**Background**

A consumer brand wants a window cleaning robot for homes with tall or hard-to-reach panes. It will be made under contract and sold at a middle price, so cost matters but must not weaken the safety functions. The user sets it on the glass by hand, from one side only. It then drives over the pane by itself, wets it and wipes it. About 60,000 will be made a year.

**Goals**

- Work on upright single or insulating glass, in any direction, with a full tank of 150 ml.
- Drive at 120 mm/s or more on dry glass.
- Take at least 50 N to pull straight off the pane, on mains or backup power.
- Stay on the glass for at least 15 minutes after the mains fails.
- Leave no more than 5 mm unwiped along a window frame, corners included.
- Stop before it drives off a pane that has no frame.

**Constraints**

- Body no larger than 260 x 260 x 90 mm with the cable unplugged, so that it passes a window opened 260 mm and fits the brand's carton.
- Dry mass no more than 1.8 kg.
- Supply: an outside adapter of 24 V and 90 W at most, with a 5.5 x 2.5 mm barrel plug and a screw-lock collar.
- A handle that bears a 90 N pull off the glass, with finger room at least 20 mm deep and 80 mm long.
- A tie point for a safety rope that the user can inspect and renew. It must bear 450 N, the pull of a 2 m fall, along the pane or straight out from it.
- Used indoors and outdoors in damp air, with water and mild glass cleaner.
- The user changes the wiping material without tools.

The designer's answer:

**Grip against drag**

At the mass limit the robot weighs 1.8 kg plus 0.15 kg of water, or 19 N. On an upright pane all of that hangs on friction. Access from one side rules out a magnet behind the glass, so I hold it by suction.

Two turning, wiping discs could drive and seal at once. But then wet cloth has to grip and wipe, and the grip changes with every spray. I separate the jobs: one fan evacuates a chamber, a cloth seals round it, and two tracks drive.

The chamber inside the cloth is 159 x 142 mm. Counting half the cloth's width as sealed gives 176 x 159 mm, which at 2,000 Pa holds with 56 N. The tracks stand inside the chamber. Outside the cloth they would leave prints that nothing wipes; here the rear band follows them. The price is two openings in the chassis floor, each sealed by a foam gasket under its track case.

The cloth must not take the suction. Fixed rigidly to the chassis, it might carry half, 28 N. At a cloth friction of 0.5 that adds 14 N of drag to 19 N of weight, and the tracks would need a friction of 1.2 from their 28 N. So the cloth sits on a floating frame with 1 mm of travel each way. Four springs of 0.55 mm wire, squeezed from 14 to 9 mm, give about 1.9 N each, 7.7 N together. A soft EPDM lip seals the frame to the chassis. It encloses about the same area as the cloth does, so the air forces on the frame nearly cancel. I expect 7 to 13 N on the cloth and the rest on the tracks.

With 12 N on the cloth, climbing asks 19 + 6 = 25 N from tracks pressed with 44 N, a friction of 0.57. That is the figure I trust least on wet glass.

The fan's impeller is 54 mm across. At 25,000 rpm its rim runs at 71 m/s, and 2,600 Pa is 0.43 of density times rim speed squared, a fair demand on a radial wheel. It is PA6-GF30, moulded in two pieces and welded, then balanced on its motor. Two ribs, 8.6 mm high, stiffen the chassis floor against the suction.

**Tracks that hold when they stop**

Each belt runs on two 24-tooth wheels 52.5 mm apart. The pitch radius is 24 x 5 / 2π = 19.1 mm, so climbing at the mass limit takes 25 / 2 x 0.0191 = 0.24 N m per track. A 385 brushed motor gives 8 mN m. Through 40:1 and 31:11, 113 to 1 in all, and an estimated 42 % efficiency, that makes 0.38 N m. At 7,500 rpm the belt runs at 133 mm/s.

A plain spur train would waste less, but the robot's weight would drive it backwards and I would need brakes. The worm's lead angle is 4.9 degrees, about the friction angle of greased brass on acetal. That alone is marginal, so the motor bridges also short the windings at rest. This slows a creep but can't stop it, so standing still on the pane is to be tested; if the robot creeps, the motors need brakes.

The acetal pinion is the weakest link. At 0.38 N m its teeth carry 0.38 / 0.01085 = 35 N over 7.3 mm of face. With a form factor of 0.3 that is 23 MPa, and 30 MPa at the 0.5 N m peak, above what I would ask of acetal for long. The output gear is steel, made by metal injection moulding. The worm is turned brass, and a ball bearing at its tip takes its thrust.

The belt has a hard polyester ring that carries the pull and a soft TPU tread moulded over it. There is no tensioner: the ring is made 0.17 % short. The wheels are acetal, on stainless shafts in sintered bushes. The gear lids are die-cast zinc because they carry the motors on a thin flange.

**Wetting first, then wiping to the side**

The spray bar leads, with eight 0.4 mm nozzles over 166 mm. The pump's 150 ml/min leaves them at about 2.5 m/s, in short bursts. The cloth's front band is 224 mm wide in a 232 mm body, which puts it 4 mm from a frame alongside. Hook tape holds the cloth, so it peels off by hand.

The tank lies across the front. Its weighted pickup follows the water whichever way the robot points. The filler neck rises through a spill well in the cover, and a foam ring keeps spilt water outside.

**When the mains fails**

A 14.8 V, 800 mAh pack stores 11.8 Wh. With the fan alone running at an estimated 33 W, that lasts 21 minutes. I could boost the battery to 24 V, but a converter is one more part that can drop the robot. Instead the fan is wound to give 2,000 Pa from 12 V, and the battery feeds it through a diode.

On mains the fan draws 2.5 A, the drives 0.76 A, the charger 0.33 A and the 5 V supply 0.1 A. That is 3.69 A of the adapter's 3.75 A. Two drives at 0.58 A would bring it to 4.09 A. So the main board caps each at 0.5 A, and pauses the charger while they draw more than 0.76 A together: 2.5 + 1.0 + 0.1 = 3.6 A.

The safety rope is tied round a pin in the handle well, in plain sight. A bar of the well's own PC-ABS would be good for one fall only, so the pin is stainless, 4 mm thick and 14 mm long, with 3.4 mm of each end in a slot in its cheek. The slots are open below, where the pin is pressed in, and closed above, where the rope pulls. Even if its ends hinge, 10.6 mm apart, 450 N bends it to 450 x 10.6 / 4 / 6.28 = 190 MPa, and drawn stainless yields at some 400. Over each end lie 2.8 mm of cheek, which a straight pull shears at 450 / (4 x 2.8 x 3.4) = 12 MPa, where PC-ABS bears about 30. With the pin 2 mm higher it would be some 40 MPa, and the pin would tear out. Nearly all of a straight pull reaches the well's rear screw beside it.

**Making and assembling 60,000**

At this volume the housings, wheels, tank and frame are injection moulded: PC for chassis, cover and pad frame, PC-ABS for the track cases, fan housing and handle well, PA6-GF30 for the handle, ABS for the tank. The rope's pin is pressed into the handle well from below, before socket and handle are fitted. Most walls get 0.6 to 2 degrees of draft, and faces where mould halves shut on each other lean 3.5 degrees or more. Gaskets, tape and cloth are die-cut. Motors, pump, battery, bushes and sensors are bought.

Tracks and fan are built as tested units and screwed into the chassis. The edge sensors, pad frame, tank, pump, boards and battery follow. Leads run to plugs on one main board across the rear. The button's plug has a 1.5 mm pitch and the sensors' 2 mm, so they can't be swapped. The cover and the handle well close with four screws from below, reached through holes in the pad frame that the cloth leaves free. For service the same four screws open the robot.

**Check against the brief**

- Size: met, 232 x 232 x 81 mm of the 260 x 260 x 90 mm allowed.
- Dry mass: 1.63 kg by estimate, less than a tenth under the 1.8 kg limit, so not shown until a robot is weighed.
- Water: to be measured. About 45 cm² by 34 mm gives 150 ml only when filled to the neck.
- Speed: 133 mm/s at the motor's rated torque; to be tested on glass.
- Climbing: torque is met if the 42 % holds, 0.22 N m needed at the estimated mass against 0.38. Tread friction on wet glass, 0.53 at 2,000 Pa, is to be tested, and the pinion needs a life test; if it falls short, it must be made of steel and set into the acetal wheel.
- Pull-off: 56 N at 2,000 Pa, though the tracks leave the glass at about 44 N and the robot can then slide; fan pressure to be tested on mains and at 12 V. The frame's travel keeps the cloth sealed when the tracks lift, so the robot comes off only at 0.028 x 2,000 = 56 N. As that counts half the cloth as sealed, the pull itself is to be tested too. Keeping the tracks down up to 50 N would take (50 + 12) / 0.028 = 2,200 Pa, from 12 V as well; the buyer has to say whether that is needed.
- Backup: 21 minutes by estimate; to be tested. An aged pack keeps some 80 %, which would leave 14 minutes of 650 mAh. Of 800 mAh it leaves 14.8 x 0.8 x 0.8 / 33 = 0.29 h, or 17 minutes.
- Wiping: along the sides 4 mm is left if the body runs right against the frame; steering that close is to be tested. Missed in the corners: the cloth starts 31 mm behind the front, so a patch of about 31 mm square stays unwiped. That keeps the spray ahead of the cloth; a cure needs a new front, with spray bar and sensors moved. Where they go when the cloth reaches to 5 mm from the front, and how the glass is then wetted ahead of it, has to be worked out. Does the buyer want it? The outer 29 mm of the front band also lies beyond the last nozzle; the new front has to wet that strip too.
- Frameless panes: to be tested. In reverse, the worse direction, the sensors look 13.5 mm beyond the cloth, which leaves 0.10 s at full speed. Alongside an edge the front band's ends reach 7.5 mm past the sensors, so they can hang over it unseen until the sensors are moved further out.
- Handle: finger room is met, more than 22 mm deep over 80 mm. The 90 N pull is to be tested: the grip sees about 17 MPa if its legs hold it rigidly, but 53 MPa if they hinge at their screws, 144 mm apart. ABS yields at about 40, so the handle is moulded in PA6-GF30, good for about 100 MPa when damp.
- Rope: the user can inspect and renew it, as the pin is in sight with 5 mm free before and behind it. To be drop-tested in both directions. By the sums above, the pin and its cheeks bear 450 N. The rear screw takes some 430 N of a straight pull on 5 mm of full thread, 430 / (π x 2.9 x 5) = 9 MPa in shear, where PC-ABS bears about 30.
- Supply: the panel socket is made for the 5.5 x 2.5 mm screw-lock plug. The current isn't shown to fit: only 0.06 A is to spare at the drives' rated load, and it comes to 3.6 A with both drives at their cap and the charger paused. The fan's share is to be measured, and has to be limited if it exceeds 2.56 A.
- Damp and cleaner: the cover and rear track screws are stainless, and the boards are to be varnished; PC's resistance to the chosen cleaner is to be tested.
- Cloth change without tools: met, it peels off its hook tape by hand.
- Cost: not costed; to be worked out for 60,000 a year before release.

The model that follows doesn't have a new front for the corners. They hold up its release until that front is drawn or the buyer agrees to do without it. Its sensors aren't moved further out either; that too must come before release, unless tests on frameless panes show that the overhang alongside does no harm. The main board's current cap and its pause of the charger can follow, but both before the first robot is sold: with the cap alone the adapter would still have to give 2.5 + 1.0 + 0.33 + 0.1 = 3.93 A.

design.py (build123d, millimetres) builds the pieces and their assembly, and ends with product, the parts list, where each made piece names the folder of its shop programs. Its other words: bodies: what moves as one, the first standing still; joins: how the copies of a body hold; joints: a tree, each at 0 in the pose drawn; loose: taken away before the rest moves; lifted: off the floor for this move; stops: copies that meet at the end of a range; couples: gears, screws, belts and cables; rolls: how it runs on the floor; springs: their two ends; cables: drawn only; order: each copy with the way it comes from, and how far; show: about six seconds of the product at work; along: threaded on before the wire is fixed; bends: pressed aside as the other moves; carries: the load of its use; yearly: how many are made in a year; spec: the ratings, loads, sizes and flows of such a product; drives: what moves each axis; tools: tool points with their payload. Part 1 of 3:

FILE: design.py
"""Window cleaning robot: a fan holds it to the glass, two tracks drive it, eight nozzles wet the pane and a cloth wipes it."""
import math

from build123d import *


DRAFT, LEAST_DRAFT, SHUT_DRAFT = 1, 0.6, 3.5  # degrees; the last holds where the halves of a mould shut on each other
ROOT_R = 0.5  # the fillet at the root of a rib; walls meet in one of half their thickness
CUT, ASIDE = Mode.SUBTRACT, Mode.PRIVATE
UP, DOWN = (Align.CENTER, Align.CENTER, Align.MIN), (Align.CENTER, Align.CENTER, Align.MAX)
SIDES = (-1, 1)
QUARTERS = [(-1, -1), (1, -1), (1, 1), (-1, 1)]
DIRECTOR, DIRECTOR_W = 0.3, 0.5  # height and foot of the ridge that melts in an ultrasonic weld

# Screws for plastics: boss, pilot, clearance hole and room for the head
BOSS, PILOT, CLEAR, HEAD_ROOM = 6, 2.3, 3.2, 6.2  # 2.9 mm
SMALL_BOSS, SMALL_PILOT, SMALL_CLEAR, SMALL_HEAD_ROOM = 4.6, 1.75, 2.5, 4.8  # 2.2 mm

# Chassis
HALF, HEIGHT, WALL = 116, 81, 2.2
BODY, BODY_R, ROOM, ROOM_R = 113.2, 7, 110.3, 4.2  # half widths and corner radii, outside and inside
WAIST, RIM = 13, 49  # the widest line, and the seam with the cover
DECK_LOW, PAN_LOW = 10, 5  # undersides of the deck and of the pan that forms the suction chamber's roof
DECK, PAN_TOP = DECK_LOW + WALL, PAN_LOW + WALL
PAN_X, PAN_FRONT, PAN_REAR = 78, -63.5, 75.5
SUMP_X, SUMP_HALF, SUMP_LOW, SUMP_WALL = 90.8, 13, 6.5, 1.7  # a hollow under each gear case
PAN_RIB_X, PAN_RIB, PAN_RIB_TOP = 45, 1.9, 15.8  # two ribs carry the suction from the pan's middle to the tracks
WIRE_PINS = [(94.3, -14), (97.7, -5), (94.3, 4)]  # the front sensors' wires are woven between these
POD_IN, POD_LOW, POD_R, POD_ROOM = 97.5, 1.5, 8, (99.8, 112)
SENSOR_AT, SENSOR_LUG, SENSOR_HOLE, SENSOR_BOSS = 104.5, 11.5, 5.5, 17.5
GRILLE_RINGS, GRILLE_PITCH, GRILLE_HOLE = range(2, 9), 4, 2.4
TUBE_TOP, TUBE_D, SIDE_WEB = 46, 8.8, 5.6
SIDE_TUBES = [(s * 104.8, 0) for s in SIDES]
END_TUBES = [(0, s * 102) for s in SIDES]
NIPPLE, BARB, BARB_BORE = (-34, 69), 3.6, 1.5  # barbs take 2.5 x 4 mm silicone hose

# Cover, handle well and handle
COVER, COVER_R, COVER_ROOM, COVER_EDGE, COVER_WALL, TONGUE = 112.2, 6, 109, 4, 3, 3.5
CROWN, DOME_R = 71, 1210
WELL_R, WELL_Y, WELL_PLAY, LEDGE = 44, 62, 0.3, 58
DISH_R, DISH_LOW, DISH_WALL = 55, 53, 2.2
DISH_AXIS = DISH_LOW + DISH_R
SCOOP_LOW, SCOOP_R, SCOOP_FLAT = 48.5, 33, (10, 44)  # the hollow under the grip leaves 22 to 25 mm for the fingers
VENTS, VENT_PITCH, VENT_X, VENT_SIZE = 21, 4.5, 27, (13, 2.2)  # exhaust slots on each side of the handle
JACK_AT, JACK_SEAT = (26, 72), 55.3
WELL_GATE = 5  # a low pad under the scoop takes the gate
ROPE_Y, ROPE_Z, ROPE_PIN, ROPE_SLOT, ROPE_ROOM, ROPE_CHEEK = 91.5, 62.5, (4, 14), 7, 7.4, 5.5  # the safety rope is tied round a pin (diameter and length) at the rear screw
HANDLE_W, HANDLE_Y, HANDLE_R, HANDLE_WALL, HANDLE_FOOT = 30, 83, 406, 2.3, 49.4
ARCH_TOP, ARCH_R, ARCH_Y, ARCH_CORNER, ARCH_LEAN, LINER_WALL = 73.5, 400, 46, 6, 4, 1.6
HANDLE_SCREWS, HANDLE_SEAT = [(sx * 6.5, sy * 72) for sx, sy in QUARTERS], 60.5
LINER_PEGS, LINER_PEG = [(-28, 74.6), (0, 75.4), (28, 74.6)], 2.4  # y and seat of each peg, and their diameter
BUTTON_Y, BUTTON_D, BUTTON_COLLAR, BUTTON_BOARD_TOP, BUTTON_TRAVEL = 56.5, 11, 71.7, 66.4, 0.25  # the button lies 0.5 and more under the grip
BUTTON_SCREWS, LEAD_HOLE = [(s * 8, 6.5) for s in SIDES], (0, 60)
COVER_PEGS, CORNER_PEG, COVER_RIBS = (76, 105.5), 103, (2.4, 32, 68)

# Pad frame, spray bar and cloth
CLOTH, TAPE, PLATE, RIB, FRAME_HIGH = 3, 0.5, 1.8, 1.1, 8
FRAME_LOW = CLOTH + TAPE
FRAME_TOP = FRAME_LOW + PLATE
FRAME, FRAME_NOTCH, FRAME_RIM = 113, 96.5, 1.4
OPEN_X, OPEN_FRONT, OPEN_REAR = 79.5, -65, 77
LATTICE_PITCH, LATTICE_ANGLE, LATTICE_NODE = 17.3, 60, -114.5
SEAL_X, SEAL_FRONT, SEAL_REAR, SEAL_FOOT, SEAL_FOOT_T = 91.2, -67, 79, 3.5, 1  # the lip seal's inner edges and its foot
SEAL_REAR_X, SEAL_STEP, SEAL_STEP_R, SEAL_R = 81.5, (-11, 1), 24, 6  # behind the sumps the seal steps in, so that the air presses the frame's side bands down
LIP_REACH, LIP_ROOT, LIP_TIP, LIP_PRESS = 5, 0.9, 0.6, 1.3  # the lip is drawn free; the frame bends it back by LIP_PRESS
TRAY_X, TRAY_FRONT, TRAY_REAR = 98.4, -76.4, 86.4
CLOTH_FRONT, CLOTH_REAR, TAPE_INSET = -85, 91, 1  # the cloth's edges
FLOAT = 1  # the frame's travel each way
POSTS, POST_D, CUP_ROOF, CUP_TOP = [(sx * 74, sy * 102.5) for sx, sy in QUARTERS], 6.2, 17, 19
STOP_PADS = [(sx * 104.5, sy * 86) for sx, sy in QUARTERS]
SPRING_D, SPRING_WIRE, SPRING_COILS, SPRING_FREE = 8.6, 0.55, 4, 14
BAR_Y, BAR_L, BAR_W, BAR_LOW, BAR_FLANGE, CHANNEL = -92.3, 178, 8, 3.2, 1.2, 4.6
NOZZLES, NOZZLE_PITCH, NOZZLE_D = 8, 23.7, 0.4
BAR_INLET, BAR_INLET_ROOT, BAR_INLET_TOP, BAR_TOP, BAR_TONGUE = -2, 13.5, 19, 8.5, 1

# Tracks. A module's own axes: x along the track, y up from the wheel axes, z outboard from the belt's middle
TRACK_X, BELT_R, BELT_W = 60, 22, 16
BELT_PITCH, BELT_TEETH, WHEEL_TEETH = 5, 45, 24
WHEELBASE = (BELT_TEETH - WHEEL_TEETH) * BELT_PITCH / 2
PITCH_R = WHEEL_TEETH * BELT_PITCH / (2 * math.pi)
WHEEL_R, TOOTH_AT, TOOTH_R, RING_T = 18.6, 18.2, 1.45, 1.1
BELT_STRETCH = 0.06  # on the wheels' mean radius: 0.17 % of the ring's length, which is 16 N in each run
RING_IN = WHEEL_R - BELT_W / 2 * math.tan(math.radians(LEAST_DRAFT)) - BELT_STRETCH
RING_R = RING_IN + RING_T
WHEEL_HALF, WHEEL_ROOM, FLANGE_R, FLANGE, HUB_HALF, SPOKES = 8.3, 14.8, 20.5, 1.1, 9.8, 8
WEB_R = 0.8  # between a wheel's web and its rim, spokes and hub
DRIVE, IDLER = (-WHEELBASE / 2, 0), (WHEELBASE / 2, 0)
HOOD_R, SHELL_IN, SHELL_WALL, SHELL_FOOT, FOOT_OUT = 24, 10, 1.8, -13.5, 3.3
SHELL_OUT, HOOD_END = SHELL_IN + SHELL_WALL, WHEELBASE / 2 + HOOD_R
EAR_R, EAR, EAR_ANGLE = 29.2, 3.2, 35
SPIGOT, SPIGOT_L, SPIGOT_PLAY, SPIGOT_SLOT = 4.4, 1.2, 0.04, 0.6  # two spigots hold the half shells' bushes in line: one in a hole, one in a slot so much longer
MOUNT_Z, FRONT_MOUNT, REAR_MOUNT, FRONT_SEAT, REAR_SEAT = 5.5, -57, 58, 15, 10
TRACK_GASKET, GASKET_W, LUG = 3, 3.1, 3.2
GASKET_SEAT, GASKET_PLAY = PAN_TOP - 0.7, 0.1  # the gasket lies sunk in the pan, and stays squeezed when the suction bends it
SHAFT_D, SHAFT_FLAT, PIN_D, PIN_L, PIN_LEAD_IN = 6, 2, 4, 28, 0.8
HUB_PRESS = 0.14  # interference at the waist of a wheel's bore; the bushes shut the wheel in both ways
SMALL_BUSH, LARGE_BUSH = (4, 8, 4), (6, 10, 6)  # sintered bushes: bore (H7 when pressed), outside and length
JOURNAL_PLAY, JOURNAL_FROM, SHAFT_EDGE = 0.04, 9, 0.3  # the play comes off the shafts, from inside the wheel's hub outward
SMALL_JOURNAL, LARGE_JOURNAL = SMALL_BUSH[0] - JOURNAL_PLAY, LARGE_BUSH[0] - JOURNAL_PLAY
WORM_BEARING = (3, 7, 3)  # ball bearing 683, which takes the worm's thrust both ways

# Reducer, 113 to 1: a worm stage and a spur stage. Each case is closed on 1.5 g of PAO grease with PTFE, NLGI 2
SPUR_M, GEAR_TEETH, PINION_TEETH, SHIFT = 0.7, 31, 11, 0.4
WORM_M, WORM_WHEEL_TEETH, WORM_D, GEAR_PLAY = 0.6, 40, 7, 0.05
BACKLASH, WORM_BACKLASH = 0.05, 0.03  # taken off each wheel's teeth, and off the worm's thread
SPUR_CENTRES, CLUSTER_RISE = SPUR_M * (GEAR_TEETH + PINION_TEETH) / 2, 5.5
CLUSTER_ANGLE = 180 - math.degrees(math.asin(CLUSTER_RISE / SPUR_CENTRES))
CLUSTER = (DRIVE[0] + SPUR_CENTRES * math.cos(math.radians(CLUSTER_ANGLE)), CLUSTER_RISE)
WORM_Y = CLUSTER_RISE + (WORM_M * WORM_WHEEL_TEETH + WORM_D) / 2
WORM_LEAD, WORM_TIP, WORM_ROOT = math.pi * WORM_M, WORM_D + 2 * WORM_M, WORM_D - 2.5 * WORM_M
WORM_GROOVE = WORM_LEAD / 2 - 2.5 * WORM_M * math.tan(math.radians(20)) + WORM_BACKLASH  # width at the root
WORM_NECK, WORM_FROM, WORM_TO, WORM_COLLAR, WORM_SHOULDER = 5, 21, 33, 4.2, 35.4
WORM_L, WORM_JOURNAL = WORM_SHOULDER + WORM_BEARING[2], WORM_BEARING[0] + 0.005
WORM_HUB, WORM_HUB_L, WORM_BORE_L, SET_SCREW, SET_SCREW_L, SET_SCREW_AT = 7.5, 18, 11, 2.5, 3, 5
GEAR_Z, PINION_Z, WORM_WHEEL_HALF, CASE_SPLIT = (16.3, 22.8), 15.5, 2.5, 26
GEAR_FACE, GEAR_RIM_R = 7.5, 7.7  # the output gear's rim is wider than its hub, and overhangs the bush's boss
HELIX_HALF = 1.1  # beyond it the teeth run straight, so that they strip from the mould
GATE_PAD = (0, 4.6)  # a lug on the worm wheel's hub takes the gate, clear of the boss that the hub runs against
GEAR_ROOM, CLUSTER_ROOM, CASE_WALL, CLUSTER_PIN = 11.6, 13.2, 1.7, (3, 11.5, 20)  # the pin's diameter, foot and length
TUNNEL_FRONT, TUNNEL_WALL, TUNNEL_LOW, TUNNEL_HALF, ROOF_R = -53.1, 5.7, 8, 6.8, 4.5
MOTOR_FACE, MOTOR_FLANGE, WORM_START = -10.5, 2.1, -13
BEARING_AT, BEARING_LIP = WORM_START - WORM_SHOULDER, 5.6  # its face toward the motor, and the bore of the shoulders
LID_ROOM, LID_TOP = 29.2, 30.8
LID_SCREWS = [(-57.4, 5.5), (-33, 30.4), (-10.8, -4.1)]
MOTOR_D, MOTOR_L, MOTOR_BOSS, MOTOR_SCREW, MOTOR_SHAFT, MOTOR_FLAT, MOTOR_OUT = 27.7, 37.8, 10, 8, 2.3, 0.85, 12  # the 385 frame

# Fan
FAN_R, FAN_LOW, FAN_WALL, FAN_GASKET, GASKET_R = 43, 8.5, 1.8, 2, 35
THROAT_R, THROAT_TOP, BOWL_R, BOWL_TOP = 15, 15.6, 36, 30
FAN_LUG_R, FAN_LUG_ANGLES, FAN_LUG = 47.5, (90, 235, 305), 17
FAN_TIE_R, FAN_TIE_ANGLES = 32.3, (30, 150, 270)
CARRIER_FLANGE, CARRIER_TOP, CARRIER_STEP_R, FUNNEL_R, FUNNEL_LOW = 42, 44, 34, 23.5, 25.3
PLATE_AT, PLATE_R, PLATE_T, PLATE_SCREW_R, PLATE_SCREW_ANGLES = 40, 23, 1.5, 19.4, (45, 165, 285)
FAN_MOTOR_H, FAN_MOTOR_D, FAN_STUD = 16, 27.9, 13
FAN_PILOT, FAN_PILOT_L, FAN_FLAT = 6, 3.3, 2.6  # the ground seat of the impeller
SHIELD_ANGLE = 110  # a wall over the bowl's rear keeps the damp exhaust off the boards
FAN_MOTOR_SCREWS = [(8, 0), (0, 9.5), (-8, 0), (0, -9.5)]  # M3 on 16 x 19 mm
PLATE_WINDOWS, PLATE_WINDOW_R, PLATE_WINDOW_D, PLATE_HOLE = (105, 225, 345), 17.6, 6, 6
IMPELLER_R, EYE_R, BLADES, BLADE_H, DISC, SHROUD, IMPELLER_HUB = 27, 15.3, 9, 5, 1.6, 1.2, 3.5

# Water
TANK_LEFT, TANK_RIGHT, TANK_FRONT, TANK_REAR = -94, 55, -106, -66
TANK_STEP_X, TANK_STEP_Y, NOTCH, NOTCH_Y = -66, -95.3, 11, -85
TANK_LOW, TANK_WAIST, TANK_SEAM, TANK_TOP, TANK_WALL = 13.2, 18, 43, 50, 1.6
TANK_EARS, TANK_FEET = [(-98, -83), (59, -90)], [(19.5, -70), (31, -70), (-50, -70)]
OUTLET_Y, OUTLET_L = -72, 7
RISER, RISER_TOP = (48.5, OUTLET_Y), 26  # the barb inside the tank
NECK, NECK_D, NECK_BORE, NECK_TOP, NECK_FOOT, NECK_SHOULDER = (-78.5, -80.7), 22.2, 19.5, 62, 27.4, 56.3
FILLER_FLOOR, FILLER_GAP, FILLER_SEAL, FINGER, FINGER_AT = 60.5, 2, (22.4, 28.4, 3), 19, 23.5  # the cover's spill well, its foam ring and finger scoop
CAP_D, CAP_T, CAP_ARM, CAP_ARM_W, CAP_ANGLE = 26, 1.8, 20.5, 11, 29  # the arm points to the corner, the tab away from it
CAP_TAB_W, CAP_TAB_L, CAP_TAB_RISE, CAP_TAIL, CAP_TAIL_L = 11, 7, 55, 3, 17
LID_EAR, LID_NUB, TANK_PANELS = (-81, -64), (52.5, -80.3), [(-46, 13), (37, 50)]
HOOK, LID_PINS, LID_VENT, LID_POCKET = (31.6, BAR_Y), [(20, -69.5), (-26, -69.5)], (0, -80.5), (-64, -52, -74)
PICKUP_D = 10
PUMP_AT, PUMP_LUGS, PUMP_SEAT = (94.5, -81), [(-22.5, 0), (0.5, -12.5)], 17.5
PUMP_PORTS, PUMP_PORT_TOP = [(-14.5, -3.5), (-14.5, 3.5)], 30

# Electrics
BOARD_AT, BOARD_SIZE, BOARD_T = (0, 85, 20), (132, 46), 1.6  # the main board
BOARD_SCREWS = [(-54, -18), (54, -18), (-54, 18), (54, 18), (0, 2)]
PLUGS = {  # the middles of the main board's sockets
    "supply": (15, 4), "battery": (-60, 1.2), "fan": (7, -17.4), "left drive": (-51, -9.5), "right drive": (51, -9.5), "pump": (61.5, 1.5),
    "edge front left": (-44, -18.8), "edge rear left": (-60.5, 11), "edge front right": (43, -18.8), "edge rear right": (60.5, 11),
    "water": (31, -18.8), "switch": (-23.5, -18.8), "button": (18.5, -18.8)}
PRESSURE_AT, PRESSURE_PORT = (-9.5, -16), 10
SWITCH_BOARD_AT, SWITCH_BOARD_SIZE, SWITCH_SCREWS = (0, 60.5, 14.6), (76, 13), [(s * 34, 0) for s in SIDES]
SLIDER_X, SLIDER_SLOT, SLIDER_TRAVEL, LENS_X, LENS_SIZE = -15, (24, 7), 2, 15, (26, 6)
SLIDER_FLANGE, SLIDER_LIFT, SLIDER_SEAL = (29, 11), 1.35, 2  # the flange rides on a foam ring that shuts the slot
BATTERY_AT, BATTERY_SIZE, BATTERY_PAD = (-96, 68.5), (25, 55, 38), 4
BATTERY_PLAY = 0.4
DETECTOR_AT = (25, 24)
WIRE, WIRE_STEP, SOLDER_PITCH = 0.9, 1.1, 3.6
POWER_PITCH, SIGNAL_PITCH, BUTTON_PITCH = 3.96, 2, 1.5  # JST VH, PH and ZH; the button alone has a ZH, so that its lead and the sensors' can't be swapped


def polar(r, angle, about=(0, 0)):
    return about[0] + r * math.cos(math.radians(angle)), about[1] + r * math.sin(math.radians(angle))


def shifted(points, by):
    return [(x + by[0], y + by[1]) for x, y in points]


def rect(x0, x1, y0, y1, r=0):
    return [(x0, y0, r), (x1, y0, r), (x1, y1, r), (x0, y1, r)]


def centred(long, wide, r=0):
    return rect(-long / 2, long / 2, -wide / 2, wide / 2, r)


def mirrored(right):
    return right + [(-x, y, r) for x, y, r in right[::-1]]


def link(a, b, wide, round_ends=True):
    """The corners of a bar from a to b."""
    way = (Vector(b) - Vector(a)).normalized() * wide / 2
    across, past, r = Vector(-way.Y, way.X), way * round_ends, wide / 2 * round_ends
    return [(p.X, p.Y, r) for p in (Vector(a) - past - across, Vector(b) + past - across, Vector(b) + past + across, Vector(a) - past + across)]


def outline(corners, inset=0, z=0):
    """A closed outline through corners (x, y, radius), drawn in by inset."""
    points = [Vector(x, y, z) for x, y, _ in corners]
    sense = math.copysign(1, sum(a.cross(b).Z for a, b in zip(points, points[1:] + points[:1])))
    bends = []
    for k, (point, (_, _, r)) in enumerate(zip(points, corners)):
        come, go = (point - points[k - 1]).normalized(), (points[(k + 1) % len(points)] - point).normalized()
        point += Vector(-come.Y - go.Y, come.X + go.X) * sense * inset / (1 + come.dot(go))
        turn = math.atan2(come.cross(go).Z, come.dot(go))
        r = max(r - inset * sense * math.copysign(1, turn), 0.2) if r else 0
        reach = r * math.tan(abs(turn) / 2)
        bends.append((point - come * reach, point + (go - come).normalized() * (r / math.cos(turn / 2) - r), point + go * reach, r))
    edges = []
    for (start, middle, end, r), following in zip(bends, bends[1:] + bends[:1]):
        edges += [Edge.make_three_point_arc(start, middle, end)] if r else []
        edges += [Edge.make_line(end, following[0])] if (following[0] - end).length > 1e-6 else []
    return Wire(edges)


def lean(height, draft):
    return abs(height) * math.tan(math.radians(draft))


class Prism(BasePartObject):
    """An outline extruded from z0 to z1. It narrows toward z1 by the draft."""

    def __init__(self, corners, z0, z1, draft=DRAFT, inset=0, mode=Mode.ADD):
        foot = outline(corners, inset, z0)
        solid = Solid.make_loft([foot, outline(corners, inset + lean(z1 - z0, draft), z1)], ruled=True) if draft else Solid.extrude(Face(foot), (0, 0, z1 - z0))
        super().__init__(solid, mode=mode)


class Post(BasePartObject):
    """A boss, pin or cored hole from its root z0 to its tip z1, where it is d across."""

    def __init__(self, d, z0, z1, draft=LEAST_DRAFT, mode=Mode.ADD):
        root = Plane((0, 0, z0), x_dir=(1, 0, 0), z_dir=(0, 0, z1 - z0))
        solid = Solid.make_cone(d / 2 + lean(z1 - z0, draft), d / 2, abs(z1 - z0), root) if draft else Solid.make_cylinder(d / 2, abs(z1 - z0), root)
        super().__init__(solid, mode=mode)


class Turned(BasePartObject):
    """A profile of (r, z) revolved about z. A third number rounds that corner."""

    def __init__(self, profile, mode=Mode.ADD):
        section = Face(Wire.make_polygon([(r, 0, z) for r, z, *_ in profile]))
        for r, z, radius in (corner for corner in profile if len(corner) == 3):
            section = section.fillet_2d(radius, section.vertices().sort_by_distance((r, 0, z))[:1])
        super().__init__(Solid.revolve(section, 360, Axis.Z), mode=mode)


def level(shape, z):
    """The edges that lie flat at a height."""
    return [edge for edge in shape.edges() if all(abs((edge @ t).Z - z) < 0.001 for t in (0, 0.4, 1))]


def pocket(tool, floor, r):
    """Cuts a hollow whose walls meet its floor in a fillet."""
    add(tool.solid().fillet(r, level(tool, floor)), mode=CUT)


def rooted(feature, z, r=ROOT_R):
    """A wall, rib or boss with a fillet round its root, which stands on a face at z."""
    box = feature.bounding_box()
    ground = Solid.make_box(box.size.X + 10, box.size.Y + 10, 1, Plane((box.min.X - 5, box.min.Y - 5, z - 1 if box.center().Z > z else z)))
    standing = (ground + feature).solid()
    return standing.fillet(r, [edge for edge in level(standing, z) if box.min.X - 1 < (edge @ 0).X < box.max.X + 1]) - ground


def bore(d, z0, z1):
    """A hole without draft: a seat, or the hole of a straight core pin."""
    return Post(d, z0, z1, 0, CUT)


def cored(d, z0, z1):
    """A drafted hole from its mouth z0 to z1, d across a little way in: a screw's pilot, or the bore of a barb."""
    return Post(d + 0.08 - 2 * lean(z1 - z0, LEAST_DRAFT), z0, z1, mode=CUT)


def dome(under=0):
    """All that lies below the cover's crown, or so far under it."""
    r, reach = DOME_R - under, 170
    at = lambda x: Vector(x, 0, CROWN - DOME_R + math.sqrt(r * r - x * x))
    rim = Wire([Edge.make_three_point_arc(at(0), at(reach / 2), at(reach)), *Wire.make_polygon([at(reach), (reach, 0, 0), (0, 0, 0), at(0)], close=False).edges()])
    return Solid.revolve(Face(rim), 360, Axis.Z).rotate(Axis.Z, 90)


def dish(more=0):
    """The hollow of the handle well: a trough with two ball ends, and in its middle the deeper scoop for the fingers."""
    r, corner = DISH_R + more, SCOOP_R + more
    at = lambda out, along: Vector(0, along, DISH_AXIS + out)
    ends = [Edge.make_three_point_arc(at(0, s * (WELL_Y + r)), at(r * math.sqrt(0.5), s * (WELL_Y + r * math.sqrt(0.5))), at(r, s * WELL_Y)) for s in SIDES]
    rim = Wire([*ends, Edge.make_line(at(r, -WELL_Y), at(r, WELL_Y)), Edge.make_line(at(0, -WELL_Y - r), at(0, WELL_Y + r))])
    trough = Solid.revolve(Face(rim), 360, Axis((0, 0, DISH_AXIS), (0, 1, 0)))
    wide, long = (2 * (half + corner) for half in SCOOP_FLAT)
    block = Solid.make_box(wide, long, corner + 1, Plane((-wide / 2, -long / 2, SCOOP_LOW - more)))
    return trough + block.fillet(corner, block.edges() - block.edges().group_by(Axis.Z)[-1])


def hand_room(more=0):
    """The opening under the grip."""
    low, top, foot = SCOOP_LOW - 5, ARCH_Y + more, ARCH_Y + more + lean(HEIGHT - SCOOP_LOW + 5, ARCH_LEAN)
    with BuildPart(mode=ASIDE) as room:
        with BuildSketch(Plane.YZ) as section:
            Polygon((-foot, low), (foot, low), (top, HEIGHT), (-top, HEIGHT), align=None)
            with Locations((0, ARCH_TOP - ARCH_R)):
                Circle(ARCH_R + more, mode=Mode.INTERSECT)
            fillet(section.vertices().group_by(Axis.Y)[-1], ARCH_CORNER + more)
        extrude(amount=HANDLE_W, both=True)
    return room.part


def filler_well(z0, z1, grow=0, mode=Mode.ADD):
    """The cover's recess for the filler cap, its arm and a finger; it widens upward."""
    for corners in (link(NECK, CAP_ANCHOR, CAP_ARM_W + 2), link(NECK, polar(FINGER_AT, CAP_ANGLE, NECK), FINGER)):
        Prism(corners, z0, z1, -DRAFT if mode == CUT else -LEAST_DRAFT, -grow, mode)
    with Locations(NECK):
        Post(CAP_D + 4 + 2 * grow, z1, z0, mode=mode)


def director(corners, inset, z, way=1):
    """An energy director along an outline, on a face at z."""
    flank = lambda side: Solid.make_loft([outline(corners, inset + side * DIRECTOR_W / 2, z), outline(corners, inset + side * DIRECTOR_W / 10, z + way * DIRECTOR)], ruled=True)
    return flank(-1) - flank(1)


def arch(top, r):
    """A cylinder across the handle, with its highest line at top."""
    return Solid.make_cylinder(r, 200, Plane((-100, 0, top - r), x_dir=(0, 0, -1), z_dir=(1, 0, 0)))


PAN = rect(-PAN_X, PAN_X, PAN_FRONT, PAN_REAR, 4)
SEAL_EDGE = mirrored([(SEAL_X, SEAL_FRONT, SEAL_R), (SEAL_X, SEAL_STEP[0], SEAL_R), (SEAL_REAR_X, SEAL_STEP[1], SEAL_STEP_R), (SEAL_REAR_X, SEAL_REAR, SEAL_R)])
CAP_ANCHOR = polar(-CAP_ARM, CAP_ANGLE, NECK)
OPENING = rect(-OPEN_X, OPEN_X, OPEN_FRONT, OPEN_REAR, 4)
PAD_SHAPE = mirrored([(FRAME - 1, CLOTH_FRONT, 4), (FRAME - 1, OPEN_FRONT - 2, 4), (FRAME_NOTCH, OPEN_FRONT - 2, 4), (FRAME_NOTCH, CLOTH_REAR, 6)])  # its leading band wipes the whole width
BATTERY_PAD_SHAPE = centred(BATTERY_SIZE[0] - 3, 40, 2)
SLIDER_SEAL_SHAPE = centred(SLIDER_SLOT[0] + 4, SLIDER_SLOT[1] + 4, 4)
WELL = link((0, -WELL_Y), (0, WELL_Y), 2 * WELL_R)
HANDLE = centred(HANDLE_W, 2 * HANDLE_Y, HANDLE_W / 2)
POD_CELL = [(POD_ROOM[0], POD_ROOM[0], 1.5), (POD_ROOM[1], POD_ROOM[0], 1.5), (POD_ROOM[1], POD_ROOM[1], 4), (POD_ROOM[0], POD_ROOM[1], 1.5)]
SENSOR_HOUSING = centred(10.4, 10.4, 3)
TRACK_WINDOW = centred(2 * SHELL_IN + 0.6, 2 * HOOD_END, 1)
HOOD = [(-HOOD_END, SHELL_FOOT - 3, 0), (HOOD_END, SHELL_FOOT - 3, 0), (HOOD_END, HOOD_R, HOOD_R), (-HOOD_END, HOOD_R, HOOD_R)]
SHELL_EARS = [(IDLER, EAR_ANGLE), ((0, 0), 90), (DRIVE, 180 - EAR_ANGLE)]
SHELL_SCREWS = [polar(EAR_R, angle, about) for about, angle in SHELL_EARS]
SPIGOTS = SHELL_SCREWS[::2]
CHAMBERS = [(DRIVE, GEAR_ROOM), (CLUSTER, CLUSTER_ROOM)]
TUNNEL = rect(TUNNEL_FRONT, MOTOR_FACE - MOTOR_FLANGE - 0.2, TUNNEL_LOW, WORM_Y + TUNNEL_HALF)
TANK = [(TANK_RIGHT, TANK_FRONT, 4), (TANK_RIGHT, TANK_REAR, 4), (TANK_LEFT, TANK_REAR, 5), (TANK_LEFT, TANK_STEP_Y, 7), (TANK_STEP_X, TANK_STEP_Y, 3),
        (TANK_STEP_X, TANK_FRONT, 4), (-NOTCH, TANK_FRONT, 4), (-NOTCH, NOTCH_Y, 9), (NOTCH, NOTCH_Y, 9), (NOTCH, TANK_FRONT, 4)]
FAN_LUGS = [polar(FAN_LUG_R, a) for a in FAN_LUG_ANGLES]
FAN_TIES = [polar(FAN_TIE_R, a) for a in FAN_TIE_ANGLES]
PLATE_SCREWS = [polar(PLATE_SCREW_R, a) for a in PLATE_SCREW_ANGLES]
GRILLE = [polar(ring * GRILLE_PITCH, 90 + 60 * k / ring) for ring in GRILLE_RINGS for k in range(6 * ring)]
FRONT_MOUNTS, REAR_MOUNTS = ([(s * (TRACK_X + MOUNT_Z), y) for s in SIDES] for y in (FRONT_MOUNT, REAR_MOUNT))
SENSOR_SCREWS = [(sx * (SENSOR_AT - SENSOR_LUG), sy * SENSOR_AT) for sx, sy in QUARTERS]


def sump(side):
    return rect(side * (PAN_X - 8), side * SUMP_X, DRIVE[0] - SUMP_HALF, DRIVE[0] + SUMP_HALF, 2.5)


def pod(less=0):
    return [(POD_IN, POD_IN, 2.5), (HALF - less, POD_IN, 2.5), (HALF - less, HALF - less, POD_R - less), (POD_IN, HALF - less, 2.5)]


# ---------------------------------------------------------------- body

def make_chassis():
    pan_rib = rooted(Prism(rect(-PAN_RIB / 2, PAN_RIB / 2, PAN_FRONT + 0.6, PAN_REAR - 0.6), PAN_TOP, PAN_RIB_TOP, LEAST_DRAFT, mode=ASIDE), PAN_TOP)
    with BuildPart() as chassis:
        Prism(centred(2 * BODY, 2 * BODY, BODY_R), WAIST, RIM, 0.7)
        Prism(centred(2 * BODY, 2 * BODY, BODY_R), WAIST, DECK_LOW, 20)
        with PolarLocations(0, 4):  # corner pods
            add(Solid.make_loft([outline(pod(2), 0.2, POD_LOW), outline(pod(), 0.12, 6), outline(pod(), 0, WAIST), outline(pod(), 1.4, WAIST + 1.2)], ruled=True))
        add(rooted(Prism(PAN, DECK_LOW, PAN_LOW, 2, mode=ASIDE), DECK_LOW, WALL / 2))
        for side in SIDES:
            add(rooted(Prism(sump(side), DECK_LOW, SUMP_LOW, 2, mode=ASIDE), DECK_LOW))
        add(Prism(SEAL_EDGE, DECK_LOW, DECK_LOW - SEAL_FOOT_T, mode=ASIDE) - Prism(SEAL_EDGE, DECK_LOW, DECK_LOW - SEAL_FOOT_T, -DRAFT, 1.3, ASIDE))  # the frame seal's foot lies round this rib
        pocket(Prism(centred(2 * ROOM, 2 * ROOM, ROOM_R), DECK, RIM, -LEAST_DRAFT, mode=ASIDE), DECK, WALL / 2)
        with Locations(*[(sx * SENSOR_AT, sy * SENSOR_AT) for sx, sy in QUARTERS]):  # flat seats for the sensor housings
            Prism(SENSOR_HOUSING, DECK, DECK + WALL / 2, -DRAFT, -0.15, CUT)
        pocket(Prism(PAN, DECK, PAN_TOP, 2, WALL - 0.1, ASIDE), PAN_TOP, WALL / 2)
        for side in SIDES:
            pocket(Prism(sump(side), DECK, SUMP_LOW + SUMP_WALL, 2, SUMP_WALL - 0.1, ASIDE), SUMP_LOW + SUMP_WALL, ROOT_R)
        with PolarLocations(0, 4):
            Prism(POD_CELL, POD_LOW, DECK_LOW, mode=CUT)
        with Locations(*[(sx * SENSOR_AT, sy * SENSOR_AT) for sx, sy in QUARTERS]):
            bore(SENSOR_HOLE, DECK_LOW, DECK)
        with Locations(*SIDE_TUBES, *END_TUBES):  # tubes for the screws of cover and well
            Post(TUBE_D, DECK, TUBE_TOP)
        for tube in map(Vector, SIDE_TUBES + END_TUBES):
            Prism(link(tube, tube.normalized() * (ROOM + 1), 2.6 if tube.X == 0 else SIDE_WEB, False), DECK, TUBE_TOP - 2, LEAST_DRAFT)
        with Locations(*SIDE_TUBES, *END_TUBES):
            Post(HEAD_ROOM - 0.2, DECK_LOW, TUBE_TOP - WALL, mode=CUT)
            bore(CLEAR, TUBE_TOP - WALL, TUBE_TOP)
        with Locations(*POSTS):  # spring cups
            Post(SPRING_D + 4.2, DECK, CUP_TOP)
            Post(SPRING_D + 0.8, DECK_LOW, CUP_ROOF, mode=CUT)
            bore(POST_D + 0.5, CUP_ROOF, CUP_TOP)
        with Locations(*REAR_MOUNTS):  # the tracks' rear screws go in from below
            Post(HEAD_ROOM + 2.4, PAN_TOP, REAR_SEAT)
            Post(HEAD_ROOM, PAN_LOW, REAR_SEAT - WALL, mode=CUT)
            bore(CLEAR, PAN_LOW, REAR_SEAT)
        for places, top in ((FRONT_MOUNTS, FRONT_SEAT), (FAN_LUGS, FAN_LUG)):
            with Locations(*places):
                Post(BOSS, PAN_TOP, top)
                cored(PILOT, top, PAN_TOP - 0.6)
        small = [(SENSOR_SCREWS, SENSOR_BOSS), (TANK_EARS, TANK_WAIST), (shifted(PUMP_LUGS, PUMP_AT), PUMP_SEAT),
                 (shifted(BOARD_SCREWS, BOARD_AT), BOARD_AT[2]), (shifted(SWITCH_SCREWS, SWITCH_BOARD_AT), SWITCH_BOARD_AT[2])]
        for places, top in small:
            for x, y in places:
                floor = PAN_TOP if abs(x) < PAN_X and PAN_FRONT < y < PAN_REAR else DECK
                with Locations((x, y)):
                    Post(SMALL_BOSS, floor, top)
                    cored(SMALL_PILOT, top, floor - 0.5)
        with Locations((0, PAN_REAR - 5.5)):  # props the main board behind its sockets
            Post(3, PAN_TOP, BOARD_AT[2])
        with Locations(NIPPLE):  # tapping for the pressure sensor
            Post(BARB, PAN_TOP, 15)
            cored(BARB_BORE, PAN_LOW, 15)
        wide, long = (size + 2 * BATTERY_PLAY for size in BATTERY_SIZE[:2])
        with Locations(BATTERY_AT):  # battery pocket
            for s in SIDES:
                Prism(rect(-8, 8, s * long / 2, s * (long / 2 + 1.6)), DECK, DECK + 10, LEAST_DRAFT)
                Prism(rect(-wide / 2 - 2.1, -wide / 2, s * 14, s * 15.6), DECK, DECK + 10, LEAST_DRAFT)
            Prism(rect(wide / 2, wide / 2 + 1.6, -18, 18), DECK, DECK + 10, LEAST_DRAFT)
        with Locations(*[((k - 2.5) * 11, PAN_REAR - 3.5) for k in range(6)]):  # ribs along the pan's rear wall
            Prism(centred(1.3, 5), PAN_TOP, DECK - 0.5, LEAST_DRAFT)
        with Locations(*[(s * PAN_RIB_X, 0) for s in SIDES]):
            add(pan_rib)
        with Locations(*[(s * x, y) for x, y in WIRE_PINS for s in SIDES]):
            Post(2.3, DECK, 21)
        with Locations(*[(s * TRACK_X, 0) for s in SIDES]):
            Prism(TRACK_WINDOW, PAN_LOW, PAN_TOP, 0, mode=CUT)
            Prism(TRACK_WINDOW, GASKET_SEAT, PAN_TOP, -DRAFT, -GASKET_W - GASKET_PLAY, CUT)
        with Locations((SLIDER_X, SWITCH_BOARD_AT[1])):
            Prism(centred(*SLIDER_SLOT, 2), PAN_LOW, PAN_TOP, 0, mode=CUT)
        with Locations((LENS_X, SWITCH_BOARD_AT[1])):
            Prism(centred(*LENS_SIZE, 2), PAN_LOW, PAN_TOP, 0, mode=CUT)
        with Locations((BAR_INLET, BAR_Y)):
            bore(9, DECK_LOW, DECK)
        with Locations(*GRILLE):
            bore(GRILLE_HOLE, PAN_LOW, PAN_TOP)
    return chassis.part


def make_cover():
    pegs = [(sx * COVER_PEGS[0], sy * COVER_PEGS[1]) for sx, sy in QUARTERS]
    corner_pegs = [(sx * CORNER_PEG, sy * CORNER_PEG) for sx, sy in QUARTERS]
    peg_low, tongue = RIM - 5.5, ROOM + 0.05
    with BuildPart() as room:
        Prism(centred(2 * COVER_ROOM, 2 * COVER_ROOM, 3.2), RIM - TONGUE, CROWN, LEAST_DRAFT)
        add(dome(COVER_WALL), mode=Mode.INTERSECT)
        fillet(room.faces().filter_by(GeomType.SPHERE)[0].outer_wire().edges(), 2)
    with BuildPart() as inside:
        Prism(WELL, LEDGE - 2, CROWN, -LEAST_DRAFT, -1.8)  # skirt round the well
        with Locations(*SIDE_TUBES):
            Post(BOSS, CROWN, TUBE_TOP)
        with Locations(*pegs):
            Post(SMALL_BOSS, CROWN, peg_low)
        with Locations(*corner_pegs):
            Post(7, CROWN, peg_low)
        for x, y in SIDE_TUBES:
            Prism(link((x, y), (math.copysign(tongue, x), y), 1.8, False), CROWN, RIM, LEAST_DRAFT)
        for x, y in pegs + corner_pegs:
            Prism(link((x, y), (x, math.copysign(tongue, y)), 1.8, False), CROWN, RIM, LEAST_DRAFT)
        with Locations(*[(sx * x, sy * (COVER_ROOM - 0.5)) for x in COVER_RIBS for sx, sy in QUARTERS]):
            Prism(centred(1.6, 3.4), CROWN, RIM - 2, LEAST_DRAFT)
        with Locations(*[(BATTERY_AT[0], BATTERY_AT[1] + s * 12) for s in SIDES]):  # ribs that hold the battery down
            Prism(centred(18, 1.9), CROWN, DECK + BATTERY_SIZE[2] + 0.7 * BATTERY_PAD, LEAST_DRAFT)
        filler_well(NECK_SHOULDER + FILLER_GAP, CROWN, 1.8)
        add(dome(COVER_WALL / 2), mode=Mode.INTERSECT)
    with BuildPart() as cover:
        Prism(centred(2 * COVER, 2 * COVER, COVER_R), RIM, CROWN + 1, 2)
        add(dome(), mode=Mode.INTERSECT)
        fillet(cover.faces().filter_by(GeomType.SPHERE)[0].outer_wire().edges(), COVER_EDGE)
        Prism(centred(2 * tongue, 2 * tongue, ROOM_R + 0.3), RIM, RIM - TONGUE, 2)
        add(room.part, mode=CUT)
        add(inside.part)
        Prism(WELL, LEDGE, CROWN + 1, -LEAST_DRAFT, mode=CUT)
        Prism(WELL, LEDGE - 2, LEDGE, 0, 3, CUT)
        with Locations(*END_TUBES):
            bore(7.6, LEDGE - 2, LEDGE)
        with Locations(*SIDE_TUBES):
            cored(PILOT, TUBE_TOP, 63.5)
        with Locations(*pegs):
            cored(2, peg_low, 61)
        with Locations(*corner_pegs):
            Post(4, peg_low, 59, mode=CUT)
        filler_well(FILLER_FLOOR, CROWN, mode=CUT)  # what is spilt stays in it, or runs off outside
        for at, d in ((NECK, NECK_D + 1.4), (CAP_ANCHOR, CAP_TAIL)):
            with Locations(at):
                bore(d, NECK_SHOULDER, FILLER_FLOOR)
    return cover.part


def rope_pocket(grow=0):
    """The way of the safety rope: down in front of its pin, under it, and up behind."""
    r = ROPE_ROOM + grow
    floor = Solid.make_cylinder(r, 30, Plane((-15, ROPE_Y, ROPE_Z - 1), x_dir=(0, 0, 1), z_dir=(1, 0, 0)))
    above = Solid.make_box(30, 2 * r, 20, Plane((-15, ROPE_Y - r, ROPE_Z - 2)))
    walls = outline(rect(-ROPE_SLOT / 2, ROPE_SLOT / 2, ROPE_Y - ROPE_ROOM + 0.3, ROPE_Y + ROPE_ROOM - 0.3), -grow, ROPE_Z - 1 - r - 1)
    return Solid.extrude_taper(Face(walls), (0, 0, 25), -LEAST_DRAFT) & (floor + above)


def rope_window():
    """The opening under the pin, through which it is pressed up into its seat. The mould shuts on its front and rear faces."""
    top = ROPE_Z - ROPE_PIN[0] / 2
    section = lambda z: outline(centred(ROPE_PIN[1] + 0.3 + 2 * lean(top - z, LEAST_DRAFT), ROPE_PIN[0] + 0.1 + 2 * lean(top - z, SHUT_DRAFT)), z=z)
    return Solid.make_loft([section(top), section(SCOOP_LOW)], ruled=True).translate((0, ROPE_Y, 0))


ROPE_PIN_PLACE = Pos(-ROPE_PIN[1] / 2, ROPE_Y, ROPE_Z) * Rot(0, 90, 0)


def make_handle_well():
    cheek = ROPE_SLOT / 2 + ROPE_CHEEK
    with BuildPart() as hollow:
        Prism(WELL, LEDGE - 1, CROWN, 1.6, WELL_PLAY + DISH_WALL)
        add(dish(DISH_WALL), mode=CUT)
        add(dome(DISH_WALL), mode=Mode.INTERSECT)
        fillet([edge for edge in hollow.edges() if edge.bounding_box().min.Z > LEDGE + DISH_WALL], DISH_WALL / 4)  # a larger one would leave a lump beside the scoop
    with BuildPart() as bosses:
        with Locations(*END_TUBES):
            Post(BOSS, CROWN, TUBE_TOP)
        Prism(rect(-cheek, cheek, ROPE_Y - ROPE_ROOM - DISH_WALL, ROPE_Y + ROPE_ROOM + 2, 2), ROPE_Z - ROPE_ROOM - 1 - DISH_WALL, CROWN, -LEAST_DRAFT)  # ties the rope's pin to the rear boss
        add(dome(DISH_WALL / 2), mode=Mode.INTERSECT)
    with BuildPart() as belly:
        add(dish(DISH_WALL))
        Prism(WELL, SCOOP_LOW - 5, LEDGE, 0, mode=Mode.INTERSECT)
    with BuildPart() as cheeks:
        Prism(rect(-cheek, cheek, HANDLE_Y + 2, END_TUBES[1][1] + 1, 1), CROWN, LEDGE - 1, -LEAST_DRAFT)
        add(dish(DISH_WALL / 2), mode=Mode.INTERSECT)
        add(dome(0.2), mode=Mode.INTERSECT)
    with BuildPart() as well:
        Prism(WELL, LEDGE, CROWN + 1, LEAST_DRAFT, WELL_PLAY)
        add(hollow.part, mode=CUT)
        add(belly.part)
        Post(WELL_GATE, SCOOP_LOW - DISH_WALL, TUBE_TOP, 30)
        add(bosses.part)
        with Locations(*END_TUBES):
            cored(PILOT, TUBE_TOP, 63.5)
        with Locations(JACK_AT):  # its face is flat for the socket's nut and spanner
            Post(19.4, 65, JACK_SEAT - 2)
        add(dish(), mode=CUT)
        add(dome(), mode=Mode.INTERSECT)
        add(cheeks.part)
        add([rope_pocket(), rope_window()], mode=CUT)
        r, low = ROPE_PIN[0] / 2 - 0.04, ROPE_PIN[0] / 2 + 0.5  # the pin's seat is round above, and open below
        add(ROPE_PIN_PLACE * Prism([(-r, -r, r), (low, -r, 0), (low, r, 0), (-r, r, r)], -0.05, ROPE_PIN[1] + 0.05, 0, mode=ASIDE), mode=CUT)
        with Locations(*HANDLE_SCREWS):  # seats for the handle's bosses
            Post(HEAD_ROOM + 3.2, DISH_LOW + 0.5, HANDLE_SEAT + 2)
            Post(BOSS + 0.5, CROWN, HANDLE_SEAT, mode=CUT)
            Post(HEAD_ROOM, SCOOP_LOW, HANDLE_SEAT - WALL, mode=CUT)
            bore(CLEAR, DISH_LOW, HANDLE_SEAT)
        with Locations(JACK_AT):  # panel hole of the 5.5 x 2.5 socket
            Post(15.6, CROWN, JACK_SEAT, mode=CUT)
            add(Solid.make_cylinder(6.1, 4, Plane.XY.offset(JACK_SEAT - 3)) & Solid.make_box(14, 11.2, 4, Plane((-7, -5.6, JACK_SEAT - 3))), mode=CUT)
        with Locations(LEAD_HOLE):
            bore(9.5, SCOOP_LOW - 3, LEDGE)  # passes the button's plug
        with GridLocations(2 * VENT_X, VENT_PITCH, 2, VENTS):
            Prism(centred(*VENT_SIZE, VENT_SIZE[1] / 2), SCOOP_LOW - 3, 67, 0, mode=CUT)
    return well.part


def handle_body(inset=0):
    with BuildPart() as body:
        Prism(HANDLE, HANDLE_FOOT - 3, HEIGHT + 1, 2, inset - lean(3, 2))
        add(arch(HEIGHT - inset, HANDLE_R - inset), mode=Mode.INTERSECT)
    return body.part


def make_handle():
    with BuildPart() as bosses:
        with Locations(*HANDLE_SCREWS):
            Post(BOSS, HEIGHT, HANDLE_SEAT)
        for y, seat in LINER_PEGS:
            with Locations((0, y)):
                Post(SMALL_BOSS, HEIGHT, seat)
        with Locations(*shifted(BUTTON_SCREWS, (0, BUTTON_Y))):
            Post(SMALL_BOSS, HEIGHT, BUTTON_BOARD_TOP)
        with Locations((0, BUTTON_Y)):
            Post(BUTTON_D + 3, HEIGHT, BUTTON_COLLAR)
        add(arch(HEIGHT - 1, HANDLE_R - 1), mode=Mode.INTERSECT)
    with BuildPart() as hollow:
        add(handle_body(HANDLE_WALL))
        fillet(hollow.faces().sort_by(Axis.Z)[-1].outer_wire().edges(), HANDLE_WALL / 2)
    with BuildPart() as handle:
        add(handle_body())
        fillet(handle.faces().sort_by(Axis.Z)[-1].outer_wire().edges(), 2)
        add(hollow.part, mode=CUT)
        add(dish(-0.05), mode=Mode.INTERSECT)
        add(hand_room(), mode=CUT)
        add(bosses.part)
        with Locations(*HANDLE_SCREWS):
            cored(PILOT, HANDLE_SEAT, 72)
        for y, seat in LINER_PEGS:
            with Locations((0, y)):
                bore(LINER_PEG - 0.08, seat, seat + 3.3)
        with Locations(*shifted(BUTTON_SCREWS, (0, BUTTON_Y))):
            cored(SMALL_PILOT, BUTTON_BOARD_TOP, 73.8)
        with Locations((0, BUTTON_Y)):
            Post(BUTTON_D + 0.5, HEIGHT, BUTTON_COLLAR, mode=CUT)
    return handle.part


def make_handle_liner():  # pressed in on its pegs; its legs stand over the well's floor, which keeps it there
    with BuildPart() as liner:
        Prism(centred(HANDLE_W - 2 * HANDLE_WALL - 0.4, 2 * HANDLE_Y), HANDLE_FOOT, HEIGHT, 2)
        add(hand_room(LINER_WALL), mode=Mode.INTERSECT)
        for y, seat in LINER_PEGS:
            with Locations((0, y)):
                Post(SMALL_BOSS, seat - 1, seat)
                Post(LINER_PEG, seat, seat + 2.6, 0)
                Post(LINER_PEG - 0.6, seat + 2.6, seat + 2.9, 45)
        add(hand_room(), mode=CUT)
    return liner.part

def make_start_button():  # z = 0 on the board; three ribs centre it on the switch's plunger, and the handle's collar keeps it there
    r, flange = BUTTON_D / 2, BUTTON_COLLAR - BUTTON_BOARD_TOP - 0.4
    with BuildPart() as button:
        Turned([(0, 9.3), (r - 0.6, 9.3), (r - 0.1, 8.8), (r, flange), (r + 1.2, flange), (r + 1.2, flange - 1.3), (r - 1.15, flange - 1.3), (r - 1.25, 7.9), (3.1, 7.9), (3, 4.05),
                (1.85, 4.05), (1.85, 5), (0.9, 5), (0.85, 7.9), (0, 7.9)])
        with PolarLocations(2.12, 3):
            Post(0.8, 5, 4.05, 0)
    return button.part


def wire_slot():
    """The sensor's wires slip into its housing sideways."""
    return Prism(rect(-0.9, 0.9, 0, 6), 11, 0, -SHUT_DRAFT, mode=ASIDE)


def make_sensor_housing():  # z = 0 on the deck, the lug toward -x
    seat = SENSOR_BOSS - DECK
    with BuildPart() as housing:
        Prism(SENSOR_HOUSING, 0, 11)
        chamfer(housing.edges().group_by(Axis.Z)[-1], 0.8)
        Prism(rect(-SENSOR_LUG, -4, -1, 1), 0, seat + 1)
        with Locations((-SENSOR_LUG, 0)):
            Post(SMALL_BOSS + 2.8, 0, seat + 1.8)
            Post(SMALL_BOSS + 0.3, 0, seat, mode=CUT)
            bore(SMALL_CLEAR, seat, seat + 1.8)
        Prism(centred(7.6, 7.6, 1.6), 0, 9.4, mode=CUT)
        bore(3.6, 9.4, 11)
        add(wire_slot(), mode=CUT)
    return housing.part


def make_sensor_hood():  # drawn in the rear right pod's place; it keeps stray light from the sensor
    with BuildPart() as hood:
        Prism(POD_CELL, POD_LOW + 1, DECK_LOW, inset=lean(1, DRAFT) + 0.1)
        Prism(POD_CELL, POD_LOW + 1, DECK_LOW - 1.1, inset=1.2, mode=CUT)
        with Locations((SENSOR_AT, SENSOR_AT)):
            bore(SENSOR_HOLE, POD_LOW, DECK_LOW)
    return hood.part


def make_power_slider():  # z = 0 on the pan's top
    long, wide, top = SLIDER_SLOT[0] - SLIDER_TRAVEL - 0.8, SLIDER_SLOT[1] - 0.8, SLIDER_LIFT + 1.2
    with BuildPart() as slider:
        Prism(centred(*SLIDER_FLANGE, 2), SLIDER_LIFT, top, 0)
        Prism(centred(long, wide, 2), SLIDER_LIFT, -1.9)
        Prism(centred(2.4, wide - 1), -1.9, -3.1, 10)
        for s in SIDES:
            Prism(rect(s * 2.6, s * (long / 2 - 1.4), 1.4 - wide / 2, wide / 2 - 1.4, 0.7), top, -0.5, mode=CUT)
        Prism(centred(1.97, 1.48), top, 0.9, 0, mode=CUT)  # sits on the switch's lever, where the seal keeps it
    return slider.part


def make_slider_seal():
    with BuildPart() as seal:
        Prism(SLIDER_SEAL_SHAPE, 0, SLIDER_SEAL, 0)
        Prism(centred(*SLIDER_SLOT, 2), 0, SLIDER_SEAL, 0, mode=CUT)
    return seal.part


def make_lamp_lens():  # z = 0 on the pan's top
    with BuildPart() as lens:
        Prism(centred(*LENS_SIZE, 2), 0, 1.1, 0, -1.2)
        Prism(centred(*LENS_SIZE, 2), 0, -WALL, 0, 0.1)
        Prism(centred(*LENS_SIZE, 2), 1.1, -0.8, 0, 1.3, CUT)
    return lens.part


def make_battery_pad():
    with BuildPart() as pad:
        Prism(BATTERY_PAD_SHAPE, 0, BATTERY_PAD, 0)
    return pad.part


# ---------------------------------------------------------------- pad frame

def frame_tray():
    """The frame's hollow on top, in which seal and spray bar lie."""
    bar = BAR_L / 2 + 3
    return mirrored([(bar, BAR_Y - BAR_W / 2 - 1.3, 5), (bar, TRAY_FRONT, 1), (TRAY_X, TRAY_FRONT, 4), (TRAY_X, TRAY_REAR, 6)])


def make_pad_frame():
    a, b = FRAME, FRAME_NOTCH
    cross = [p for sx, sy in QUARTERS for p in [(sx * a, sy * b, 2), (sx * b, sy * b, 2), (sx * b, sy * a, 2)][::sx * sy]]
    with BuildSketch(Plane.XY.offset(FRAME_LOW)) as lattice:
        add(Face(outline(cross, FRAME_RIM)))
        add(Face(outline(frame_tray(), -1.3)), mode=CUT)
        for s in SIDES:
            with Locations(*[((k + 0.5) * LATTICE_PITCH, LATTICE_NODE) for k in range(-16, 16)]):
                Rectangle(500, RIB, rotation=s * LATTICE_ANGLE, mode=CUT)
        with Locations(*SIDE_TUBES, *END_TUBES):
            Circle(HEAD_ROOM / 2 + 1.2, mode=CUT)
    cells = [cell for cell in lattice.sketch.faces() if cell.area > 0.6 * cell.outer_wire().length]
    with BuildPart() as frame:
        Prism(cross, FRAME_HIGH, FRAME_LOW, 2)
        Prism(frame_tray(), FRAME_TOP, FRAME_HIGH, 0, mode=CUT)
        extrude(cells, FRAME_HIGH - FRAME_LOW - PLATE, dir=(0, 0, 1), mode=CUT)
        Prism(OPENING, FRAME_LOW, FRAME_TOP, 0, mode=CUT)
        with Locations((0, BAR_Y)):
            Prism(centred(BAR_L, BAR_W, BAR_W / 2), FRAME_LOW, FRAME_TOP, 0, -0.1, CUT)
        with Locations(*SIDE_TUBES, *END_TUBES):  # the driver reaches the cover's screws through these
            Post(HEAD_ROOM, FRAME_LOW, FRAME_HIGH, mode=CUT)
        with Locations(*POSTS):
            Post(POST_D - 0.2, FRAME_HIGH, CUP_TOP + FLOAT)
            cored(PILOT, CUP_TOP + FLOAT, FRAME_HIGH - 0.4)
        with Locations(*STOP_PADS):
            Post(3, FRAME_HIGH, DECK_LOW - FLOAT)
    return frame.part


# A V of EPDM, 40 Shore A, open outward, so that the outside air presses its lip on the frame. The lip stays bent even when the frame hangs at its lowest.
# It shuts in about as much area as the cloth does, so the cloth bears little more than lip and springs, and the tracks take the rest of the suction.
def make_frame_seal():
    under, tip = DECK_LOW - SEAL_FOOT_T, FRAME_TOP - LIP_PRESS
    section = [(0, DECK_LOW), (SEAL_FOOT, DECK_LOW), (SEAL_FOOT, under), (LIP_ROOT + 0.2, under), (LIP_ROOT + 0.2, under - 0.4),
               (LIP_REACH + LIP_TIP * 0.75, tip + LIP_TIP * 0.75), (LIP_REACH, tip), (0, under - 0.6)]
    with BuildPart() as seal:
        with BuildSketch(Plane.YZ):
            Polygon(*[(SEAL_REAR + out, z) for out, z in section[::-1]], align=None)
        sweep(path=outline(SEAL_EDGE, z=DECK_LOW))
    return seal.part


def make_frame_spring():
    with BuildPart() as spring:
        Post(SPRING_D, 0, CUP_ROOF - FRAME_HIGH, 0)
        bore(SPRING_D - 2 * SPRING_WIRE, 0, CUP_ROOF)
    return spring.part


def pad_layer(thick, inset):
    with BuildPart() as layer:
        Prism(PAD_SHAPE, 0, thick, 0, inset)
        Prism(OPENING, 0, thick, 0, -inset, CUT)
    return layer.part


def make_cloth():  # microfibre with a loop backing
    return pad_layer(CLOTH, 0)


def make_hook_tape():
    return pad_layer(TAPE, TAPE_INSET)


def make_spray_bar():  # its nozzles are drilled after moulding
    nose = centred(BAR_L, BAR_W, BAR_W / 2)
    with BuildPart() as bar:
        Prism(nose, FRAME_TOP, BAR_LOW, 2)
        Prism(nose, FRAME_TOP, FRAME_TOP + BAR_FLANGE, 0, -1)
        Prism(nose, FRAME_TOP + BAR_FLANGE, BAR_LOW + 1.2, 0, (BAR_W - CHANNEL) / 2, CUT)
        add(director(nose, 0.3, FRAME_TOP + BAR_FLANGE))  # for the lid
        add(director(nose, -0.6, FRAME_TOP, -1))  # for the frame
        with GridLocations(NOZZLE_PITCH, 1, NOZZLES, 1):
            bore(NOZZLE_D, BAR_LOW, FRAME_TOP)
    return bar.part


def make_spray_bar_lid():
    nose, low = centred(BAR_L, BAR_W, BAR_W / 2), FRAME_TOP + BAR_FLANGE
    with BuildPart() as lid:
        Prism(nose, low, BAR_TOP, 0, -1)
        Prism(nose, low, low - BAR_TONGUE, 0, (BAR_W - CHANNEL) / 2 + 0.05)
        with Locations((BAR_INLET, 0)):
            Turned([(0, BAR_TOP), (3.6, BAR_TOP), (BARB / 2 + 0.1, BAR_INLET_ROOT), (BARB / 2, BAR_INLET_TOP), (0, BAR_INLET_TOP)])
            Turned([(0, low - BAR_TONGUE), (1.4, low - BAR_TONGUE), (BARB_BORE / 2 + 0.03, BAR_INLET_ROOT - 1), (BARB_BORE / 2 - 0.05, BAR_INLET_TOP), (0, BAR_INLET_TOP)], CUT)
    return lid.part


# ---------------------------------------------------------------- tracks

def belt_places(r):
    """A place for each tooth of the belt, r from the wheel axes, with y pointing outward."""
    places, half = [], WHEELBASE + math.pi * PITCH_R
    for k in range(BELT_TEETH):
        turn, s = divmod(k * BELT_PITCH + 1e-9, half)
        angle = max(s - WHEELBASE, 0) / PITCH_R
        x, y = DRIVE[0] + min(s, WHEELBASE) + r * math.sin(angle), r * math.cos(angle)
        places.append(Rot(0, 0, 180 * turn) * Location((x, y, 0), -math.degrees(angle)))
    return places


def ring_back():
    """The hard ring's outside, with the dovetails that lock the tread to it."""
    with BuildSketch() as back:
        SlotCenterToCenter(WHEELBASE, 2 * RING_R)
        with Locations(*belt_places(RING_R)):
            Polygon((-0.5, -0.3), (0.5, -0.3), (1, 1), (-1, 1), align=None)
    return back.sketch


# The ring is a hard polyester elastomer, 72 Shore D, a hundred times as stiff as the tread. It is the belt's tension member, and the belt bends about its middle,
# which lies on the pitch line; the peak pull stretches it by 0.3 %. Such belts are moulded round: drawn and tooled in the running shape
def make_belt_ring():
    with BuildPart() as ring:
        with BuildSketch():
            add(ring_back())
            SlotCenterToCenter(WHEELBASE, 2 * RING_IN, mode=CUT)
            with Locations(*belt_places(TOOTH_AT - 0.1)):
                Circle(TOOTH_R)
        extrude(amount=BELT_W / 2, both=True)
    return ring.part


def make_belt_tread():
    with BuildPart() as tread:
        with BuildSketch():
            SlotCenterToCenter(WHEELBASE, 2 * BELT_R)
            add(ring_back(), mode=CUT)
        extrude(amount=BELT_W / 2, both=True)
    return tread.part
